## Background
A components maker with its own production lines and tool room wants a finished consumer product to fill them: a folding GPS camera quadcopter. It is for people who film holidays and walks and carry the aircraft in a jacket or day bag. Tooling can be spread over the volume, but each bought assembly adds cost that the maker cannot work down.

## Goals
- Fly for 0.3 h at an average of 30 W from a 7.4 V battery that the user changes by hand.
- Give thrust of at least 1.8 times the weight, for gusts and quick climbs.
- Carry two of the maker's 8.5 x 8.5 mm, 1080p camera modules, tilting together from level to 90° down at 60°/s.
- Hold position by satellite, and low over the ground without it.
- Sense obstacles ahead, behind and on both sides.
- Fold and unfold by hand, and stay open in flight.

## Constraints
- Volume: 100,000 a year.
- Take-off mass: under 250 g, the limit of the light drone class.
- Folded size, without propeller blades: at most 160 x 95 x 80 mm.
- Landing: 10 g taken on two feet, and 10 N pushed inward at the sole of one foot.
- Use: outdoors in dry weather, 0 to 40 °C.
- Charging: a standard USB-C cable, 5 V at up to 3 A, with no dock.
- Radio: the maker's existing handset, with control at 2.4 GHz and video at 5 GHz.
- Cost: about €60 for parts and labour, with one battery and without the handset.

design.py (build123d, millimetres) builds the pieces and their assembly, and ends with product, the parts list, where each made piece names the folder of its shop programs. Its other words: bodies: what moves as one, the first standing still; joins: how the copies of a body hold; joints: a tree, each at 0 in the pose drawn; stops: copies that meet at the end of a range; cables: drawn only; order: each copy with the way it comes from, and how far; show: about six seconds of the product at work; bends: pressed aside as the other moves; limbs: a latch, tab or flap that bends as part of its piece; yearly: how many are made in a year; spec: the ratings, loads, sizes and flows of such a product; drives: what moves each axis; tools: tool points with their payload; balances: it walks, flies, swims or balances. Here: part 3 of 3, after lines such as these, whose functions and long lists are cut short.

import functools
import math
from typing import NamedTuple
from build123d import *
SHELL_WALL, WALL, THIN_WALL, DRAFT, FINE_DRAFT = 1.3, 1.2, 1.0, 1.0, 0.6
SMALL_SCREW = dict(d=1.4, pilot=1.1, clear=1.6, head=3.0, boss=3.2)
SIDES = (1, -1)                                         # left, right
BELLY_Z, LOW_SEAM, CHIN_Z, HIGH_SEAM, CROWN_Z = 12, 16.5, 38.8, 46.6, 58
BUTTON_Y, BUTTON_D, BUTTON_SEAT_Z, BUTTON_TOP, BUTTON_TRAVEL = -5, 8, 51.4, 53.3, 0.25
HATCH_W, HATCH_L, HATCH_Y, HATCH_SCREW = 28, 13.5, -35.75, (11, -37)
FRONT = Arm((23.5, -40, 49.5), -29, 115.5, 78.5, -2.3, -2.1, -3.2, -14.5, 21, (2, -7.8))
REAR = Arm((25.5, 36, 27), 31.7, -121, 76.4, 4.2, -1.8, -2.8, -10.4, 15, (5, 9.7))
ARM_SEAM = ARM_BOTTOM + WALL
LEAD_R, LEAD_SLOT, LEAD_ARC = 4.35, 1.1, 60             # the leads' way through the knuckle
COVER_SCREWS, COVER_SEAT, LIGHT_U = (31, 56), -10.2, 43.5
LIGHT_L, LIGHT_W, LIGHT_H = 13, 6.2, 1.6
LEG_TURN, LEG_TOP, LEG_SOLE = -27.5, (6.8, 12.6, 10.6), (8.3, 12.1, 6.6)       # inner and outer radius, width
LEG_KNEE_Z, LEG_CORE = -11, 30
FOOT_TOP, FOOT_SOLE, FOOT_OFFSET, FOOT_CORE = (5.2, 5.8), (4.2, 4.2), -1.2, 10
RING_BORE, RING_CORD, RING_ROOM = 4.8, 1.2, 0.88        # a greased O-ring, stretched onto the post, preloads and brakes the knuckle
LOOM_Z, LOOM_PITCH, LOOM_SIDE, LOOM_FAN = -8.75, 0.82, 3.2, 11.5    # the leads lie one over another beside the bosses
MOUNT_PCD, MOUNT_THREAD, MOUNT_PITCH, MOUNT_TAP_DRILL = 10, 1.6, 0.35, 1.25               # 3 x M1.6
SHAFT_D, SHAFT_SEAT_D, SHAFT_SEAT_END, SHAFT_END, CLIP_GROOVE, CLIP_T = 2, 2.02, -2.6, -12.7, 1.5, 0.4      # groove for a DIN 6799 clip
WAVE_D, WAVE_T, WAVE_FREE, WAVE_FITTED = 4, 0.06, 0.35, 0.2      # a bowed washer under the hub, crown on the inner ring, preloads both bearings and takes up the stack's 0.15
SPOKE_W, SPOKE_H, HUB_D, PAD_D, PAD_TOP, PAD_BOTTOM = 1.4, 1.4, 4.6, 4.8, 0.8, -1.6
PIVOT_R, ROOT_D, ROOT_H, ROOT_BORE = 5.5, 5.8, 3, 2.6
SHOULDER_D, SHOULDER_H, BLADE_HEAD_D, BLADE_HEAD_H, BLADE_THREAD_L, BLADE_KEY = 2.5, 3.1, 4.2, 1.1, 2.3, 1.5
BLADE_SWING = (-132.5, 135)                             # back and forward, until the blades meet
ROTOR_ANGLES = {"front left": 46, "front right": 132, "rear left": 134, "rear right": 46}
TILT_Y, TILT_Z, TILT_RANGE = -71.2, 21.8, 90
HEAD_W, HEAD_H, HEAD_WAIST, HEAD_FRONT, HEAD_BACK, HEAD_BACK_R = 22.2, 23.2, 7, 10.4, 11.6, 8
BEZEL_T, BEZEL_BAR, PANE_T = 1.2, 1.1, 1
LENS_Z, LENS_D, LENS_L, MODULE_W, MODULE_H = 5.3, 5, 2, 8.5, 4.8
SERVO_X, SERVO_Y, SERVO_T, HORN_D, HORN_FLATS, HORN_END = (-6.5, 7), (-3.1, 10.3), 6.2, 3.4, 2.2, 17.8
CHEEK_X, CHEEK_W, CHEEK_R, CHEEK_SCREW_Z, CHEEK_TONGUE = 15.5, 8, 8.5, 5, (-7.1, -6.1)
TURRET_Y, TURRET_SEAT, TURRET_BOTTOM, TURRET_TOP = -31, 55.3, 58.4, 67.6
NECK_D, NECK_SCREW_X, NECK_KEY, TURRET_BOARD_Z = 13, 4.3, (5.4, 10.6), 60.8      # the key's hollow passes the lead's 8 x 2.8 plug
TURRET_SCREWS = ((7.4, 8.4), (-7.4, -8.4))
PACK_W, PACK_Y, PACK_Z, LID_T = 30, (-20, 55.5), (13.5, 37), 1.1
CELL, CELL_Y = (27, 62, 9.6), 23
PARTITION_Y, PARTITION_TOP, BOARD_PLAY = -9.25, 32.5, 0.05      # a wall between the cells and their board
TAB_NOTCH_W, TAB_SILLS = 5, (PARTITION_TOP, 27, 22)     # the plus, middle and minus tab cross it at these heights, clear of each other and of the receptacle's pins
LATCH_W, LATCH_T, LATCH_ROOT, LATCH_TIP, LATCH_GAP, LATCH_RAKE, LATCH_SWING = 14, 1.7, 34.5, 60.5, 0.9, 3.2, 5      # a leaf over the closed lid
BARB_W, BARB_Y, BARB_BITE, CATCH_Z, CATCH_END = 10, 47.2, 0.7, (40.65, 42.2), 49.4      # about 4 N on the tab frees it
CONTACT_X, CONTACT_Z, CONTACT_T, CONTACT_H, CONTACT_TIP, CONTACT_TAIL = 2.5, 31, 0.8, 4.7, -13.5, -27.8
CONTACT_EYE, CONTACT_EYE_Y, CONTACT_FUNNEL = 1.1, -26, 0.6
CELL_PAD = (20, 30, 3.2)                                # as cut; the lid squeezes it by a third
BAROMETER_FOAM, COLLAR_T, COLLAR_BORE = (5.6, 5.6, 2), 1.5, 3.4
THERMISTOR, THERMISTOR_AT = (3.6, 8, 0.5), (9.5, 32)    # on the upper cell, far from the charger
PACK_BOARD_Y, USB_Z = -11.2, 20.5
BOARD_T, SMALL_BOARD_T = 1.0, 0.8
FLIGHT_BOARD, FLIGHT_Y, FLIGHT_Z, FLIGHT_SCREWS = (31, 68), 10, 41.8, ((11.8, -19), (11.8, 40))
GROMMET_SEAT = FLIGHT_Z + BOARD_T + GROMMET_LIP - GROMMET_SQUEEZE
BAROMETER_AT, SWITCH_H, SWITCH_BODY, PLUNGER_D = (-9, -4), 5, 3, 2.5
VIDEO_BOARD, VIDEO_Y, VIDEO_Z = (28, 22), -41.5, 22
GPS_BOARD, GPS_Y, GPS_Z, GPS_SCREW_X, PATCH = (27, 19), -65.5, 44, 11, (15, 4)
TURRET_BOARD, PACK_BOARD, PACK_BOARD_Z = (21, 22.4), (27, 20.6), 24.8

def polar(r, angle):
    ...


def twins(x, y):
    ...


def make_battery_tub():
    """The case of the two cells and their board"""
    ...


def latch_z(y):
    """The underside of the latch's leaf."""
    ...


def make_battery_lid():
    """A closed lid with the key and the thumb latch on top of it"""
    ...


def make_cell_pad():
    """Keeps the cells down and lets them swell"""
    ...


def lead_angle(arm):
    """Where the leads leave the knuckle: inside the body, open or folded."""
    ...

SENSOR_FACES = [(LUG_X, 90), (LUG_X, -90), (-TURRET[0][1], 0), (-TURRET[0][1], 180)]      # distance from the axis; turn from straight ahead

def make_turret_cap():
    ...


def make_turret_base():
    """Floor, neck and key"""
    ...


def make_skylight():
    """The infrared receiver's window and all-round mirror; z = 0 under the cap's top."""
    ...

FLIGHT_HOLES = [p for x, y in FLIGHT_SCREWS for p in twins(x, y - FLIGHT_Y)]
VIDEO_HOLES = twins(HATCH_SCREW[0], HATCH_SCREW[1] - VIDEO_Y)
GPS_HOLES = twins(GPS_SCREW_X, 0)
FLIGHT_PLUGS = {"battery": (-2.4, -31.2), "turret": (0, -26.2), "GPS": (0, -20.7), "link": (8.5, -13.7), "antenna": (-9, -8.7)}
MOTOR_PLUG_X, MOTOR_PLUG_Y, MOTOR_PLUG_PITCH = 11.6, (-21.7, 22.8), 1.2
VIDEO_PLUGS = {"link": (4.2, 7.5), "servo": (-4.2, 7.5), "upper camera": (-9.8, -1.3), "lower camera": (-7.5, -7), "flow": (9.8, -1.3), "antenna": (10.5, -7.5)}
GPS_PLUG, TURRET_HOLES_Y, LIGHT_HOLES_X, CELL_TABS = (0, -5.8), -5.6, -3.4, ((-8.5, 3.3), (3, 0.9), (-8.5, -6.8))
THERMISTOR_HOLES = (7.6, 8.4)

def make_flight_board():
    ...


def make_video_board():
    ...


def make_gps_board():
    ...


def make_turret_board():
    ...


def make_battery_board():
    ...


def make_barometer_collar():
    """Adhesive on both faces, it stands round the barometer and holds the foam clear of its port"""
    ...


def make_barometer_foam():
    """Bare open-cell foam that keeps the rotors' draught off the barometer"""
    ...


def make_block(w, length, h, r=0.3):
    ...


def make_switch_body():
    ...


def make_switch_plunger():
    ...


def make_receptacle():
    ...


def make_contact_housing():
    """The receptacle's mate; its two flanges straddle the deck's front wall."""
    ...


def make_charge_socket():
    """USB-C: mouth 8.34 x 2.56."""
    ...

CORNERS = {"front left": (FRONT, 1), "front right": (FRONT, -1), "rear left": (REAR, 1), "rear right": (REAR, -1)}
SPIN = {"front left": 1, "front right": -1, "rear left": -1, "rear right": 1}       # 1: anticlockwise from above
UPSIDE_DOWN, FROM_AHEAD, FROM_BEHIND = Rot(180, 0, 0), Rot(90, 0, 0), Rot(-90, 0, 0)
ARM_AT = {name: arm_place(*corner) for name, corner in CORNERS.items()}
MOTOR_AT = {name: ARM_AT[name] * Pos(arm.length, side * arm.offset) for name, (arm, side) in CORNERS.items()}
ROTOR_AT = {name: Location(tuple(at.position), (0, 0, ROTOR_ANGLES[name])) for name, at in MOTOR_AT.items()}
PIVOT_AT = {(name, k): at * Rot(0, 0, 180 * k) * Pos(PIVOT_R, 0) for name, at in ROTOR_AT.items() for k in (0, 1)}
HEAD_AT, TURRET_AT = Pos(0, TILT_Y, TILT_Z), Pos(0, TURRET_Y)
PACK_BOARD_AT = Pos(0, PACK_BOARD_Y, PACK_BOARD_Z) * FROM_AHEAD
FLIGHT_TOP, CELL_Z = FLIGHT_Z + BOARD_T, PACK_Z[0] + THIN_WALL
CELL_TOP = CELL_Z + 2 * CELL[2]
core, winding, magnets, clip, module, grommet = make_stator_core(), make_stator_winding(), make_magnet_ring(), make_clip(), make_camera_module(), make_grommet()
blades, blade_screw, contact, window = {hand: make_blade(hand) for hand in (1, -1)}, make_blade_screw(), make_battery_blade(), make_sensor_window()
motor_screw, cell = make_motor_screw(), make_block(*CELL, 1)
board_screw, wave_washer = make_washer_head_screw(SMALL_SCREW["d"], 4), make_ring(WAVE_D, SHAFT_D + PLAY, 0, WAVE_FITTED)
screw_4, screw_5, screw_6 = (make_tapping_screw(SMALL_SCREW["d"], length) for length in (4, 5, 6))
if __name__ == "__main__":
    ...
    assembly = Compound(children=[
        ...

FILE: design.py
        HEAD_AT * Pos(CHEEK_X, -HORN_FLATS / 2) * FROM_AHEAD * screw_6,  # Servo screw-1
        Pos(0, HATCH_Y, BELLY_Z + WALL + PANE_T + LENS_L) * UPSIDE_DOWN * module,  # Flow camera-1

        TURRET_AT * make_turret_base(),  # Turret base-1
        TURRET_AT * make_turret_cap(),  # Turret cap-1
        TURRET_AT * Pos(0, 0, TURRET_BOARD_Z) * make_turret_board(),  # Turret board-1
        *[TURRET_AT * Rot(0, 0, turn) * Pos(0, -reach) * FROM_AHEAD * window for reach, turn in SENSOR_FACES],  # Sensor window
        TURRET_AT * Pos(0, 0, TURRET_TOP - THIN_WALL) * make_skylight(),  # Skylight-1
        *[TURRET_AT * Pos(x, y, TURRET_BOTTOM) * UPSIDE_DOWN * screw_6 for x, y in TURRET_SCREWS],  # Turret screw
        *[Pos(x, y, TURRET_SEAT - 2) * UPSIDE_DOWN * screw_5 for x, y in twins(NECK_SCREW_X, TURRET_Y)],  # Neck screw

        Pos(0, FLIGHT_Y, FLIGHT_Z) * make_flight_board(),  # Flight board-1
        *[Pos(x, y + FLIGHT_Y, FLIGHT_Z) * grommet for x, y in FLIGHT_HOLES],  # Grommet
        *[Pos(x, y + FLIGHT_Y, GROMMET_SEAT) * board_screw for x, y in FLIGHT_HOLES],  # Flight board screw
        Pos(0, BUTTON_Y, FLIGHT_TOP) * make_switch_body(),  # Power switch-1
        Pos(0, BUTTON_Y, FLIGHT_TOP) * make_switch_plunger(),  # Switch plunger-1
        Pos(*BAROMETER_AT, FLIGHT_TOP) * make_block(2, 2.5, 1, 0),  # Barometer-1
        Pos(*BAROMETER_AT, FLIGHT_TOP) * make_barometer_collar(),  # Barometer collar-1
        Pos(*BAROMETER_AT, FLIGHT_TOP + COLLAR_T) * make_barometer_foam(),  # Barometer foam-1
        Pos(0, VIDEO_Y, VIDEO_Z) * make_video_board(),  # Video board-1
        *[Pos(x, y + VIDEO_Y, VIDEO_Z + BOARD_T) * screw_4 for x, y in VIDEO_HOLES],  # Video board screw
        Pos(0, GPS_Y, GPS_Z + SMALL_BOARD_T) * UPSIDE_DOWN * make_gps_board(),  # GPS board-1
        Pos(0, GPS_Y, GPS_Z + SMALL_BOARD_T) * make_block(PATCH[0], *PATCH, 1),  # GPS patch-1
        *[Pos(x, GPS_Y, GPS_Z + SMALL_BOARD_T) * screw_4 for x, y in GPS_HOLES],  # GPS board screw
        Location() * make_contact_housing(),  # Contact housing-1
        *[Pos(x, 0, z) * contact for x, z in twins(CONTACT_X, CONTACT_Z)],  # Battery blade

        Location() * make_battery_tub(),  # Battery tub-1
        Location() * make_battery_lid(),  # Battery lid-1
        *[Pos(0, CELL_Y, CELL_Z + k * CELL[2]) * cell for k in (0, 1)],  # Cell
        Pos(0, CELL_Y - 12, CELL_TOP) * make_cell_pad(),  # Cell pad-1
        Pos(*THERMISTOR_AT, CELL_TOP) * make_block(*THERMISTOR),  # Thermistor-1
        PACK_BOARD_AT * make_battery_board(),  # Battery board-1
        PACK_BOARD_AT * Pos(0, CONTACT_Z - PACK_BOARD_Z, BOARD_T) * make_receptacle(),  # Battery receptacle-1
        PACK_BOARD_AT * Pos(0, USB_Z - PACK_BOARD_Z, BOARD_T) * make_charge_socket(),  # Charge socket-1
    ])


# ================================================================ the product
GREY, DARK, SMOKE = "#d3d4d6 plastic", "#38393c plastic", "#0c0c0e plastic"


def made(name, material, finish, **more):
    return {name: {"folder": name.lower().replace(" ", "_"), "material": material, "finish": finish, **more}}


def unit(name, bought, material, finish, grams, **more):
    return {name: {"bought": bought, "material": material, "finish": finish, "grams": grams, **more}}


def copies(name, first, last=None):
    return [f"{name}-{k}" for k in range(first, (last or first) + 1)]


def put(names, way=None, travel=20):
    return {"put": [names] if isinstance(names, str) else names, **({"from": way, "travel": travel} if way else {})}


def point(place):
    return [round(v, 3) for v in place.position]


def on_floor(place):
    return [*point(place)[:2], 0]


UP, DOWN, FORE, AFT = [0, 0, 1], [0, 0, -1], [0, -1, 0], [0, 1, 0]
SERVO = "micro servo 2 g 5 V with potentiometer, 200:1 gearing and flatted, cross-drilled output"
STATOR = "frameless outrunner motor 1403 2500 rpm/V 7.4 V 3 A, wound stator"
SWITCH = "tactile switch 4.5 x 4.5 x 5, 1.6 N"
BLADE_PLUG = "blade plug, 2 poles at 5 mm, 15 A, PBT housing, with its leads soldered on"
BEARING = "flanged ball bearing MF52ZZ 2 x 5 x 2.5"
pieces = {}
for group in [
    *[made(name, "ABS", GREY) for name in ("Hull", "Top shell", "Deck", "Belly cover", "Power button")],
    *[made(f"{name.capitalize()} {half}", "PC-ABS", GREY) for name in CORNERS for half in ("arm", "cover")],
    *[made(name, "PC-ABS", GREY) for name in ("Battery tub", "Battery lid")],
    *[made(name, "ABS", DARK) for name in ("Cradle", "Left cheek cap", "Right cheek cap", "Head front", "Head back")],
    *[made(name, "ABS", "#4a4b4e plastic") for name in ("Turret cap", "Turret base")],
    *[made(name, "PC", SMOKE) for name in ("Left eye", "Right eye", "Upper pane", "Lower pane")],
    *[made(name, "PC", "#2c2c30 plastic") for name in ("Sensor window", "Skylight")],
    *[made(name, "PC", "clear") for name in ("Belly window", "Light lens")],
    *[made(name, "PA6", "#55575a plastic") for name in ("Anticlockwise blade", "Clockwise blade")],      # plain nylon fills the fine edges; 6 MPa in the root at top speed
    *[made(f"{name} board", "FR4", "green") for name in ("Flight", "Video", "GPS", "Turret", "Battery", "Light")],
    *[made(name, "foam", "black foam") for name in ("Cell pad", "Barometer collar", "Barometer foam")],
    made("Bezel", "ABS", "#e2e3e5 paint"),
    made("Detent bow", "stainless spring steel 301", "stainless steel", flexible=True),
    made("Motor base", "aluminium 6061-T6", "aluminium"),
    made("Motor shaft", "stainless steel 420", "stainless steel"),
    made("Bell cap", "aluminium A380", "aluminium",
         threads=[{"male": False, "d": MOUNT_THREAD, "pitch": MOUNT_PITCH, "from": [x, 0, PAD_TOP], "to": [x, 0, PAD_BOTTOM]} for x in (PIVOT_R, -PIVOT_R)]),
    made("Blade screw", "cold-heading steel C10C", "nickel", threads=[{"male": True, "d": MOUNT_THREAD, "pitch": MOUNT_PITCH, "from": [0, 0, 0], "to": [0, 0, -BLADE_THREAD_L]}]),
    unit("Stator core", STATOR, "electrical steel M270-35A", "blackened steel", 1.6),
    unit("Stator winding", STATOR, "copper", "copper", 1.2),
    unit("Magnet ring", "frameless outrunner motor 1403, rotor band with 12 NdFeB magnets", "steel DC01", "steel", 2.9),
    unit("Bearing outer ring", BEARING, "bearing steel 100Cr6", "steel", 0.13),
    unit("Bearing inner ring", BEARING, "bearing steel 100Cr6", "steel", 0.07),
    unit("Servo case", SERVO, "ABS", "#1f3f8f plastic", 1.9),
    unit("Servo output", SERVO, "acetal (POM)", "white plastic", 0.1),
    unit("Camera module", "camera module 8.5 x 8.5, 2.8 V, 1080p MIPI, with lens and a 1.1 mm micro-coaxial lead", "PC", "#33353c plastic", 0.7),
    unit("Flow camera", "optical flow camera module 8.5 x 8.5, 2.8 V, with lens and a 1.1 mm micro-coaxial lead", "PC", "#17181c plastic", 0.7),
    unit("Power switch", SWITCH, "PA6", "black plastic", 0.1),
    unit("Switch plunger", SWITCH, "PA6", "black plastic", 0.02),
    unit("Barometer", "barometer BMP280 3.3 V", "stainless steel 304", "steel", 0.02),
    unit("GPS patch", "ceramic GPS patch antenna 15 x 15 x 4", "ceramic", "#c9b79c plastic", 4),
    unit("Grommet", "silicone grommet 2.7 x 5 for a 3.8 mm hole", "silicone", "black rubber", 0.03),
    unit("Flight board screw", "washer-head tapping screw 1.4 x 4, head 4.8", "cold-heading steel C10C", "nickel", 0.12,
         threads=[{"male": True, "d": SMALL_SCREW["d"], "pitch": -0.45, "from": [0, 0, 0], "to": [0, 0, -4]}]),
    unit("Wave washer", f"wave washer 2.1 x {WAVE_D} x {WAVE_T}, one bow, {WAVE_FREE} high when free", "stainless spring steel 301", "steel", 0.01, flexible=True),
    unit("Contact housing", BLADE_PLUG, "PBT-GF30", "black plastic", 0.45),
    unit("Battery blade", BLADE_PLUG, "brass C260", "gold", 0.43),
    unit("Thermistor", "film thermistor NTC 100 k, on two leads", "PET", "#b9772c plastic", 0.05),
    unit("Cable sleeve", "neoprene cable sleeve 3.5 x 4", "rubber", "black rubber", 0.03),
    unit("Antenna", "printed dipole antenna 2.4 and 5 GHz, 26 x 4, on a coaxial lead", "FR4", "black plastic", 0.1),
    unit("Cell", "lithium polymer pouch cell 962762, 3.7 V 1600 mAh 25C", "aluminium", "aluminium", 33),
    unit("Battery receptacle", "battery blade receptacle, 2 poles at 5 mm, 15 A", "PA6", "black plastic", 0.7),
    unit("Charge socket", "USB-C socket, upright, 5 V 3 A", "stainless steel 304", "steel", 0.5),
    {"Shaft clip": {"bought": f"DIN6799 {CLIP_GROOVE}"}, "Motor screw": {"bought": "ISO4762 M1.6x5"},
     "Hinge screw": {"bought": "TAPPING 1.7x10"}, "Nose screw": {"bought": "TAPPING 1.7x6"}, "Hinge ring": {"bought": f"ORING {RING_BORE}x{RING_CORD}"}},
    {f"{name} screw": {"bought": "TAPPING 1.4x5"} for name in ("Deck", "Belly", "Cover", "Cheek", "Head", "Neck")},
    {f"{name} screw": {"bought": "TAPPING 1.4x6"} for name in ("Cradle", "Turret", "Servo")},
    {f"{name} screw": {"bought": "TAPPING 1.4x4"} for name in ("Video board", "GPS board")},
]:
    pieces.update(group)

bodies = {"body": ["Hull-1"],
          "camera": ["Head front-1", "Head back-1", "Bezel-1", "Upper pane-1", "Lower pane-1", "Servo case-1", *copies("Head screw", 1, 2), *copies("Camera module", 1, 2)],
          "battery": ["Battery tub-1", "Battery lid-1", "Cell-1", "Cell-2", "Cell pad-1", "Thermistor-1", "Battery board-1", "Battery receptacle-1", "Charge socket-1"],
          "button": ["Power button-1", "Switch plunger-1"]}
joins = [["Bezel-1", "Head front-1", "glue"], ["Upper pane-1", "Head front-1", "glue"], ["Lower pane-1", "Head front-1", "glue"],
         *[[name, "Head front-1", "glue"] for name in copies("Camera module", 1, 2)],
         ["Belly window-1", "Belly cover-1", "glue"], ["Flow camera-1", "Belly cover-1", "glue"],
         *[[name, "Turret cap-1", "glue"] for name in copies("Sensor window", 1, 4) + ["Skylight-1"]],
         ["Servo case-1", "Head back-1", "glue"], ["Power button-1", "Switch plunger-1", "press"],
         ["Power switch-1", "Flight board-1", "solder"], ["Barometer-1", "Flight board-1", "solder"],
         ["Barometer collar-1", "Flight board-1", "glue"], ["Barometer foam-1", "Barometer collar-1", "glue"],
         ["GPS patch-1", "GPS board-1", "glue"],                 # its feed is soldered as well
         ["Battery lid-1", "Battery tub-1", "weld"],             # ultrasonically, on a small ridge that isn't drawn
         ["Cell-1", "Battery tub-1", "glue"], ["Cell-2", "Cell-1", "glue"], ["Cell pad-1", "Cell-2", "glue"], ["Thermistor-1", "Cell-2", "glue"],
         ["Battery receptacle-1", "Battery board-1", "solder"], ["Charge socket-1", "Battery board-1", "solder"]]
joints = [{"name": "tilt", "type": "hinge", "on": "body", "moves": "camera", "at": point(HEAD_AT), "axis": [1, 0, 0], "range": [0, TILT_RANGE]},
          {"name": "battery", "type": "slide", "on": "body", "moves": "battery", "at": [0, PACK_Y[1], PACK_Z[0]], "axis": AFT, "range": [0, 80],
           "comes_out": True, "after": {"latch": LATCH_SWING}, "holds_by": ["Battery lid-1", "Deck-1"]},
          {"name": "button", "type": "slide", "on": "body", "moves": "button", "at": [0, BUTTON_Y, BUTTON_TOP], "axis": DOWN, "range": [0, BUTTON_TRAVEL],
           "holds_by": ["Switch plunger-1", "Power switch-1"]}]
drives = [{"joint": "tilt", "by": ["Servo output-1", "Servo case-1"], "rated": 0.01, "peak": 0.02, "speed": 60}]
stops, arm_steps, blade_steps = [], [], []
for n, (name, (arm, side)) in enumerate(CORNERS.items(), 1):
    channel, cover, hand = f"{name.capitalize()} arm-1", f"{name.capitalize()} cover-1", SPIN[name]
    outer, inner = copies("Bearing outer ring", 2 * n - 1, 2 * n), copies("Bearing inner ring", 2 * n - 1, 2 * n)
    motor_screws, cover_screws, pivots = copies("Motor screw", 3 * n - 2, 3 * n), copies("Cover screw", 2 * n - 1, 2 * n), copies("Blade screw", 2 * n - 1, 2 * n)
    base_n, core_n, winding_n, shaft_n, cap_n, ring_n, clip_n, wave_n, lens_n, light_n, bow_n, sleeve_n = (f"{piece}-{n}" for piece in (
        "Motor base", "Stator core", "Stator winding", "Motor shaft", "Bell cap", "Magnet ring", "Shaft clip", "Wave washer", "Light lens", "Light board", "Detent bow", "Cable sleeve"))
    antennas = copies("Antenna", n) if arm is FRONT else []
    bodies[f"{name} arm"] = [channel, cover, base_n, core_n, winding_n, lens_n, light_n, sleeve_n, *antennas, *outer, *motor_screws, *cover_screws]
    bodies[f"{name} rotor"] = [cap_n, shaft_n, ring_n, clip_n, wave_n, *inner, *pivots]
    joins += [[core_n, base_n, "glue"], [shaft_n, cap_n, "press"], [ring_n, cap_n, "glue"], [lens_n, cover, "glue"], [light_n, lens_n, "glue"],
              *[[screw, cap_n, "glue"] for screw in pivots], *[[screw, base_n, "glue"] for screw in motor_screws],
              # The thread locker is a cyanoacrylate that is safe on PC-ABS. The motor's screws take 0.02 N m: 62 N each, 14 MPa under the head.
              [sleeve_n, channel, "glue"], *[[strip, cover, "glue"] for strip in antennas],
              *[[ring, base_n, "press"] for ring in outer],
              *[[ring, shaft_n, "press"] for ring in inner]]     # a push fit of a few microns, drawn size on size

    # An arm folds once its blades lie along it; the front ones fold over the rear ones.
    def in_line(corner):
        return round((ARM_AT[corner].orientation.Z - ROTOR_ANGLES[corner] + 90) % 180 - 90, 1) * SPIN[corner]

    rear = name.replace("front", "rear")
    first = {f"{name} rotor": in_line(name), **({f"{rear} rotor": in_line(rear), f"{rear} fold": abs(REAR.fold)} if arm is FRONT else {})}
    # The O-ring's friction holds it too, and the knuckle bends the bow by 0.55 more between its notches; only the detent is named
    joints += [{"name": f"{name} fold", "type": "hinge", "on": "body", "moves": f"{name} arm", "at": point(ARM_AT[name]), "axis": [0, 0, side * math.copysign(1, arm.fold)],
                "range": [0, abs(arm.fold)], "after": first, "holds_by": [bow_n, channel], "lifted": True},
               {"name": f"{name} rotor", "type": "hinge", "on": f"{name} arm", "moves": f"{name} rotor", "at": point(ROTOR_AT[name]), "axis": [0, 0, hand]}]
    opened, folded = ("Hull-1", "Top shell-1") if arm is FRONT else ("Top shell-1", "Hull-1")
    stops += [{"joint": f"{name} fold", "at": 0, "between": [channel, opened]}, {"joint": f"{name} fold", "at": abs(arm.fold), "between": [channel, folded]}]
    # It hovers at 8,700 rpm and 4.8 mN m; peak torque gives 12,400 rpm and twice its weight, and top speed is reached only in a climb.
    drives.append({"joint": f"{name} rotor", "by": [core_n, ring_n], "rated": 0.006, "peak": 0.01, "speed": 13000 * 6})
    pair = copies(f"{'Anticlockwise' if hand > 0 else 'Clockwise'} blade", *((1, 2) if arm is FRONT else (3, 4)))
    for k, blade in enumerate(pair):
        bodies[f"{name} blade {k + 1}"] = [blade]
        joints.append({"name": f"{name} blade {k + 1}", "type": "hinge", "on": f"{name} rotor", "moves": f"{name} blade {k + 1}", "at": point(PIVOT_AT[name, k]), "axis": [0, 0, hand],
                       "range": list(BLADE_SWING), "holds_by": "load"})       # spinning pulls it straight
        stops += [{"joint": f"{name} blade {k + 1}", "at": at, "between": [blade, pair[1 - k]]} for at in BLADE_SWING]
        blade_steps += [put(blade, UP), put(pivots[k], UP)]
    arm_steps += [
        {"group": f"{name} bell", "steps": [put(cap_n), put(shaft_n, UP), put(ring_n, DOWN), put(wave_n, DOWN)]},      # the shaft is pressed flush; the bell is then balanced with putty
        {"group": f"{name} motor", "steps": [put(base_n), put([outer[0], inner[0]], UP), put([outer[1], inner[1]], DOWN), put([core_n, winding_n], UP),
                                            put(f"@{name} bell", UP), put(clip_n, [*polar(-1, ROTOR_ANGLES[name]), 0], 12)]},
        {"group": f"{name} cover", "steps": [put(cover), put(lens_n, UP), put(light_n, UP), *[put(strip, UP, 35) for strip in antennas]]},
        {"group": f"{name} arm", "steps": [put(channel), put(f"@{name} motor", UP), put(sleeve_n, DOWN),
                                          put(f"@{name} cover", DOWN), put(cover_screws, DOWN), put(motor_screws, DOWN, 40)]}]

order = [
    *arm_steps,
    {"group": "head back", "steps": [put("Head back-1"), put(["Servo case-1", "Servo output-1"], FORE)]},
    # The three leads are laid into the split trunnion, then plug first through the ports of cradle and hull.
    {"group": "head", "steps": [put("Head front-1"), put(copies("Camera module", 1, 2), AFT), put("Bezel-1", FORE), put(["Upper pane-1", "Lower pane-1"], FORE),
                                put("@head back", AFT), put(copies("Head screw", 1, 2), AFT)]},
    {"group": "camera", "steps": [put("Cradle-1"), put("@head", FORE, 30), put("Servo screw-1", FORE),
                                  put(["Left cheek cap-1", "Right cheek cap-1"], FORE), put(copies("Cheek screw", 1, 2), FORE)]},
    {"group": "belly", "steps": [put("Belly cover-1"), put("Belly window-1", UP), put("Flow camera-1", UP)]},
    {"group": "GPS", "steps": [put("GPS board-1"), put("GPS patch-1", UP)]},
    {"group": "deck", "steps": [put("Deck-1"), put(["Contact housing-1", *copies("Battery blade", 1, 2)], DOWN)]},
    {"group": "flight board", "steps": [put("Flight board-1"), put(["Power switch-1", "Switch plunger-1"], UP), put("Barometer-1", UP), put("Barometer collar-1", UP),
                                        put("Barometer foam-1", UP), put(copies("Grommet", 1, 4), UP), put("Power button-1", UP)]},
    {"group": "turret", "steps": [put("Turret cap-1"), put("Skylight-1", DOWN), put(copies("Sensor window", 1, 4), DOWN), put("Turret board-1", DOWN),
                                  put("Turret base-1", DOWN), put(copies("Turret screw", 1, 2), DOWN)]},
    {"group": "roof", "steps": [put("Top shell-1"), put("@turret", UP), put(copies("Neck screw", 1, 2), DOWN, 45), put(copies("Hinge ring", 1, 4), DOWN, 45)]},
    {"group": "battery board", "steps": [put("Battery board-1"), put(["Battery receptacle-1", "Charge socket-1"], FORE)]},
    {"group": "cells", "steps": [put("Cell-1"), put("Cell-2", UP), put("Thermistor-1", UP), put("Cell pad-1", UP)]},
    # The tabs are welded to the board on the bench, and folded; cells and board go down together, the tabs into the partition's notches.
    {"group": "battery", "steps": [put("Battery tub-1"), put(["@cells", "@battery board"], UP, 30), put("Battery lid-1", UP)]},
    put("Hull-1"), put("@camera", FORE, 40), put(copies("Cradle screw", 1, 2), AFT, 120),
    put("@belly", DOWN), put(copies("Belly screw", 1, 2), DOWN),
    put("Video board-1", UP, 35), put(copies("Video board screw", 1, 2), UP, 35), put("@GPS", UP), put(copies("GPS board screw", 1, 2), UP),
    put(["Left eye-1", "Right eye-1"], UP),
    put("@deck", UP, 30), put(copies("Deck screw", 1, 4), UP, 30), put("@flight board", UP), put(copies("Flight board screw", 1, 4), UP),
    *[put(f"@{name} arm", UP, 60) for name in CORNERS], put(copies("Detent bow", 1, 4), UP, 35),
    # The turret's lead is plugged in while the roof is held 45 mm up, and then lies in a loop over the flight board.
    put("@roof", UP, 45), put(copies("Hinge screw", 1, 4), DOWN, 40), put(copies("Nose screw", 1, 2), DOWN, 45),
    *blade_steps, put("@battery", AFT, 85)]

# ================================================================ cables
# Rails    VBAT  7.4 V, 12 A at most: cells, 15 A fuse and protection on the battery board, receptacle, blades, two leads to the flight board
#          5 V   1.5 A: step-down converter on the flight board, started by the button and kept on by the controller; feeds the servo and all below
#          3.3 V 0.6 A: one regulator on the flight board (controller, gyro, barometer, radio, GPS, turret, lamps), one on the video board
#          2.8 V 0.3 A: regulator on the video board, for the cameras; 1.8 V 0.3 A and 0.9 V 1 A there for the encoder's memory and core
# Motors   a sensorless speed controller each (six logic-level FETs of 7 nC, 4 A) on the flight board; three leads through arm and knuckle to a keyed plug; 2.8 A at peak torque
# Lamps    two outputs of the controller; two leads beside each motor's, in the same plug, soldered to the light board just before the cover goes on
# Servo    an output of the video board; three-core ribbon through the right trunnion. Its potentiometer is inside it
# Cameras  two MIPI inputs and a serial one of the video board; a round micro-coaxial lead each, the front ones through the right trunnion. All plug in from above
# Turret   four outputs and one input of the controller; seven cores through the neck, 100 mA in pulses
# GPS      serial port and I2C (compass) of the controller; six cores. Video board: serial port and 5 V; four cores
# Radio    a dipole in each front leg, on a coaxial lead: video at 5 GHz on the left, control at 2.4 GHz on the right
# Cells    taped nickel tabs, 4 x 0.3, to the battery board; the thermistor on two leads to its charger
# Stop     the handset stops all four speed controllers through their throttle lines; a long press of the button drops the 5 V rail; pulling the battery isolates all
MOTOR_WIRE, THIN_WIRE, BATTERY_WIRE, CAMERA_LEAD, TAB, BEND = 0.8, 0.6, 1.6, 1.1, 0.3, 3.25       # diameters; bend radius in diameters


def on(body, place, *corners):
    return [(body, (place * Pos(*corner)).position) for corner in corners]


def cable(d, colour, corners):
    """A cable that runs straight from corner to corner, and is bent round each."""
    ways = [(b - a).normalized() for (_, a), (_, b) in zip(corners, corners[1:])]
    through = [(*corners[0], ways[0])]
    for (body, corner), into, out in zip(corners[1:], ways, ways[1:]):
        r, half = BEND * d, math.radians(into.get_angle(out)) / 2
        bend = [(corner - into * r * math.tan(half), into), (corner + (out - into).normalized() * r * (1 / math.cos(half) - 1), (into + out).normalized()),
                (corner + out * r * math.tan(half), out)]
        through += [(body, at, way) for at, way in (bend if half > 0.4 else bend[::2] if half > 0.04 else bend[1:2])]
    through.append((*corners[-1], ways[-1]))
    return {"d": d, "finish": f"{colour} rubber", "through": [[body, [round(v, 2) for v in at], [round(v, 3) for v in way]] for body, at, way in through]}


def three_cores(pitch, corners):
    """Plus, the signal cores in one sheath, and the return, side by side."""
    return [cable(THIN_WIRE, colour, [(body, at + Vector(k * pitch, 0, 0)) for body, at in corners]) for k, colour in ((-1, "red"), (0, "grey"), (1, "black"))]


def arm_lead(name, k, start):
    """Lead k of an arm's loom: from its start along the channel, round the knuckle's sleeve and up through the slot."""
    arm, side = CORNERS[name]
    hand, z = math.copysign(1, arm.offset), LOOM_Z + k * LOOM_PITCH
    leaves = lead_angle(arm) - 180 + hand * (180 + (1.5 - k) * LOOM_FAN)
    rises = polar(LEAD_R + 0.1, leaves)
    round_sleeve = [(*polar(LEAD_R + 0.05 * n, hand * 80 + (leaves - hand * 130) * n / 3), z) for n in range(4)]
    corners = start + [(12, arm.offset + hand * LOOM_SIDE, z), *round_sleeve, (*rises, z), (*rises, arm.root_top + 2.7)]
    return on(f"{name} arm", ARM_AT[name], *[(u, side * v, z) for u, v, z in corners])


def in_body(side, *corners):
    return on("body", Location(), *[(side * x, y, z) for x, y, z in corners])


cables = []
for name, (arm, side) in CORNERS.items():
    hand, u0, v0 = math.copysign(1, arm.offset), arm.length, arm.offset
    for k, colour in enumerate(("red", "yellow", "black", "white", "grey")):
        z, pin = LOOM_Z + k * LOOM_PITCH, FLIGHT_Y + MOTOR_PLUG_Y[arm is REAR] + (k - 2) * MOTOR_PLUG_PITCH
        if k < 3:                                                                   # from a coil, down the flange's notch (potted there), through the pod's floor
            v = v0 + hand * (1 - k) * 0.85
            start = [(u0 - 5.5, v, -6.7), (u0 - 7.6, v, -12.75), (u0 - 11.7, v, -12.75), (COVER_SCREWS[1] + 2.6, v0 + hand * LOOM_SIDE, z)]
        else:                                                                       # from the light board, which is the same in all arms: white is its plus
            u, v = LIGHT_U + LIGHT_HOLES_X, v0 - side * (3.5 - k) * 1.8
            start = [(u, v, ARM_SEAM + LIGHT_H + SMALL_BOARD_T), (u, v, z), (COVER_SCREWS[0] + 3.5, v0 + hand * LOOM_SIDE, z)]
        if arm is FRONT:                                                            # inward first, so that the way is as long folded as open
            home = [(13, arm.hinge[1], 47.2 + 0.85 * k), (13, -25, 47 + 0.8 * k), (17.2, -18.5, 44.4 + 0.8 * k), (17.2, pin, 44.2 + 0.4 * k)]
        else:
            home = [(17.25, arm.hinge[1] + (k - 2) * MOTOR_PLUG_PITCH, 27), (17, pin, 38.5), (16.8, pin, 46.2)]      # the loop on top is its slack
        cables.append(cable(MOTOR_WIRE if k < 3 else THIN_WIRE, colour, arm_lead(name, k, start) + in_body(side, *home, (MOTOR_PLUG_X, pin, FLIGHT_TOP + 0.5))))
    if arm is FRONT:                                                                # the antenna: up the leg, round under the motor
        leg = [(*polar(10.45, LEG_TURN), ARM_SEAM - LEG_CORE / 2), (*polar(9.8, LEG_TURN + 8), -12.1), (*polar(8.9, -46), -12.5), *[(*polar(8.25, angle), -12.5) for angle in (-60, -82, -104, -126, -146, -160)], (-12.4, -2.6, -12.5)]
        start = [(u0 + x, v0 + y, z) for x, y, z in leg] + [(COVER_SCREWS[1] + 3, v0 - LOOM_SIDE, LOOM_Z - LOOM_PITCH)]
        (x, y), (x1, y1) = VIDEO_PLUGS["antenna"], FLIGHT_PLUGS["antenna"]
        home = ([(15, -38.3, 49), (13.2, -44, 28), (x, VIDEO_Y + y, VIDEO_Z + BOARD_T + 0.5)] if side > 0 else
                [(11.6, -39.5, 49.6), (11.6, -25, 49.6), (13.5, -12, 47.5), (13.3, FLIGHT_Y + y1, 44.6), (-x1, FLIGHT_Y + y1, FLIGHT_TOP + 0.5)])
        cables.append(cable(MOTOR_WIRE, "black", arm_lead(name, -1, start) + in_body(side, *home)))


def into_flight_plug(plug, z):
    x, y = FLIGHT_PLUGS[plug]
    return [(x, FLIGHT_Y + y, z), (x, FLIGHT_Y + y, FLIGHT_TOP + 0.5)]


def at_video_plug(plug, z):
    x, y = VIDEO_PLUGS[plug]
    return x, VIDEO_Y + y, z


for side, colour in ((-1, "red"), (1, "black")):                                    # battery blades to the flight board
    x, y = -FLIGHT_PLUGS["battery"][0], FLIGHT_Y + FLIGHT_PLUGS["battery"][1]
    cables.append(cable(BATTERY_WIRE, colour, in_body(side, (CONTACT_X + 1.15, CONTACT_EYE_Y, CONTACT_Z), (CONTACT_X + 1.2, y - 10.6, 38.5), (x, y - 10.6, 48.6), (x, y, 48.6), (x, y, FLIGHT_TOP))))
CELL_FRONT, TAB_RISE = CELL_Y - CELL[1] / 2, 1.5
for (x, z), sill, layer, colour in zip(CELL_TABS, TAB_SILLS, (1.5, 1, 0.5), ("red", "blue", "black")):      # the cells' tabs, each folded over its sill in the partition
    up, down, cell_z, land_z = CELL_FRONT - 0.3, PARTITION_Y - 1.1, CELL_Z + layer * CELL[2], PACK_BOARD_Z + z
    cables.append(cable(TAB, colour, on("battery", Location(), (x, CELL_FRONT, cell_z), (x, up, cell_z + 1), (x, up, sill + TAB_RISE),
                                        (x, down, sill + TAB_RISE), (x, down, land_z + 1.5), (x, PACK_BOARD_Y, land_z))))
for way in SIDES:                                                                   # the thermistor, beside the cells' pad
    (x, y), (x1, z1), lane = THERMISTOR_AT, THERMISTOR_HOLES, CELL_PAD[0] / 2 + 1.2 + way * 0.4
    cables.append(cable(0.4, "black", on("battery", Location(), (x + way * 0.8, y - THERMISTOR[1] / 2, CELL_TOP + 0.3), (lane, CELL_Y + 3.5, CELL_TOP + 0.4), (lane, CELL_FRONT + 3, CELL_TOP + 0.4),
                                         (x1 + way * 0.9, CELL_FRONT - 0.5, CELL_TOP + 0.4), (x1 + way * 0.9, PACK_BOARD_Y, PACK_BOARD_Z + z1))))
VIDEO_TOP, NECK_Y, PLUG_TOP = VIDEO_Z + BOARD_T, TURRET_Y + TURRET_HOLES_Y, VIDEO_Z + BOARD_T + 1.2
SERVICE_LOOP = [(-7.4, -17, 50.7), (-7.4, 20, 50.2), (-7.4, 20, 46.1), (-7.4, -1, 46.6), (-6.2, -10.5, 49.9)]
cables += [
    *three_cores(0.8, in_body(1, (0, NECK_Y, TURRET_BOARD_Z), (0, TURRET_Y - 2.5, 57.6), (0, TURRET_Y - 2.5, 51), (-3.5, TURRET_Y + 5, 51), *SERVICE_LOOP, *into_flight_plug("turret", 50.8))),
    *three_cores(0.9, in_body(1, (0, GPS_Y - GPS_PLUG[1], GPS_Z - 0.5), (0, -50, 42.5), (6.2, -40, 47.5), (6.2, -17, 49.4), *into_flight_plug("GPS", 49.4))),
    *three_cores(0.9, in_body(1, at_video_plug("link", VIDEO_TOP + 0.5), at_video_plug("link", 30), (9, -32, 40), (9.2, -24, 48.3), *into_flight_plug("link", 49.5))),
    cable(THIN_WIRE, "orange", on("camera", HEAD_AT, (SERVO_X[0], 1.1, 0), (-HEAD_W / 2, 1.1, 0.01)) + on("body", HEAD_AT, (-16.9, 1.1, 0))
          + in_body(1, (-16.9, -56, 24), (-15.7, -53.2, 24.3), (-13.4, -51, 26.4), (-12, -44, 28), at_video_plug("servo", 30.5), at_video_plug("servo", VIDEO_TOP + 0.5))),
    cable(CAMERA_LEAD, "black", in_body(1, (MODULE_W / 2, HATCH_Y - 2, 19.9), (8, -42.8, 19.4), (18, -42.8, 19.4), (18, -42.8, 27.6), at_video_plug("flow", PLUG_TOP)))]
for way, plug, x in ((1, "upper camera", -15.6), (-1, "lower camera", -14.3)):      # the front cameras; their leads take the tilt as twist over 25 mm
    back = WALL + MODULE_H - HEAD_FRONT
    cables.append(cable(CAMERA_LEAD, "black", on("camera", HEAD_AT, (2, back, way * LENS_Z), (2, -0.7, way * LENS_Z), (-6.5, -0.7, way * 4.8), (-9.1, -0.5, way * 0.8))
                        + on("body", HEAD_AT, (-15, -0.5, way * 0.8)) + in_body(1, (x, -58, 23.9), (x + 2.2, -51, 24), at_video_plug(plug, PLUG_TOP))))

product = {
    "name": "Folding GPS camera quadcopter",
    "yearly": 100000,
    "pieces": pieces, "bodies": bodies, "joins": joins, "joints": joints, "stops": stops, "drives": drives, "order": order, "cables": cables,
    "limbs": [{"name": "latch", "of": "Battery lid-1", "box": [[-LATCH_W / 2 - 0.3, LATCH_ROOT + 0.5, PACK_Z[1] + LATCH_GAP / 2], [LATCH_W / 2 + 0.3, LATCH_TIP + 1, CATCH_Z[1] + 1]],
               "at": [0, LATCH_ROOT, latch_z(LATCH_ROOT) + LATCH_T / 2], "axis": [-1, 0, 0], "range": [0, LATCH_SWING]}],
    "bends": [[f"Detent bow-{n}", f"{name.capitalize()} arm-1"] for n, name in enumerate(CORNERS, 1)],
    "balances": True,
    "tools": [{"on": "Head front-1", "at": [0, TILT_Y - HEAD_FRONT, TILT_Z], "payload_kg": 0}],
    "show": [{"move": {f"{name} rotor": 1080 for name in CORNERS} | {"tilt": TILT_RANGE}, "seconds": 2, "steady": True},
             {"move": {f"{name} rotor": 1800 + in_line(name) for name in CORNERS} | {"tilt": 0}, "seconds": 1.5, "steady": True},
             {"move": {f"rear {side} fold": abs(REAR.fold) for side in ("left", "right")}, "seconds": 1},
             {"move": {f"front {side} fold": FRONT.fold for side in ("left", "right")}, "seconds": 1},
             {"move": {f"front {side} fold": 0 for side in ("left", "right")}, "seconds": 0.7},
             {"move": {f"rear {side} fold": 0 for side in ("left", "right")}, "seconds": 0.7}],
    "spec": {"grams": 220, "volts": 7.4, "watts": 30, "run_hours": 0.3,
             "loads": [{"on": "Rear left cover-1", "newtons": 11, "way": UP, "at": on_floor(MOTOR_AT["rear left"] * Pos(0, FOOT_OFFSET))},      # a landing at 10 g on two feet
                       {"on": "Front left cover-1", "newtons": 10, "way": [-1, 0, 0], "at": on_floor(MOTOR_AT["front left"] * Pos(polar(LEG_SOLE[1] - 2, LEG_TURN)))}]},
}
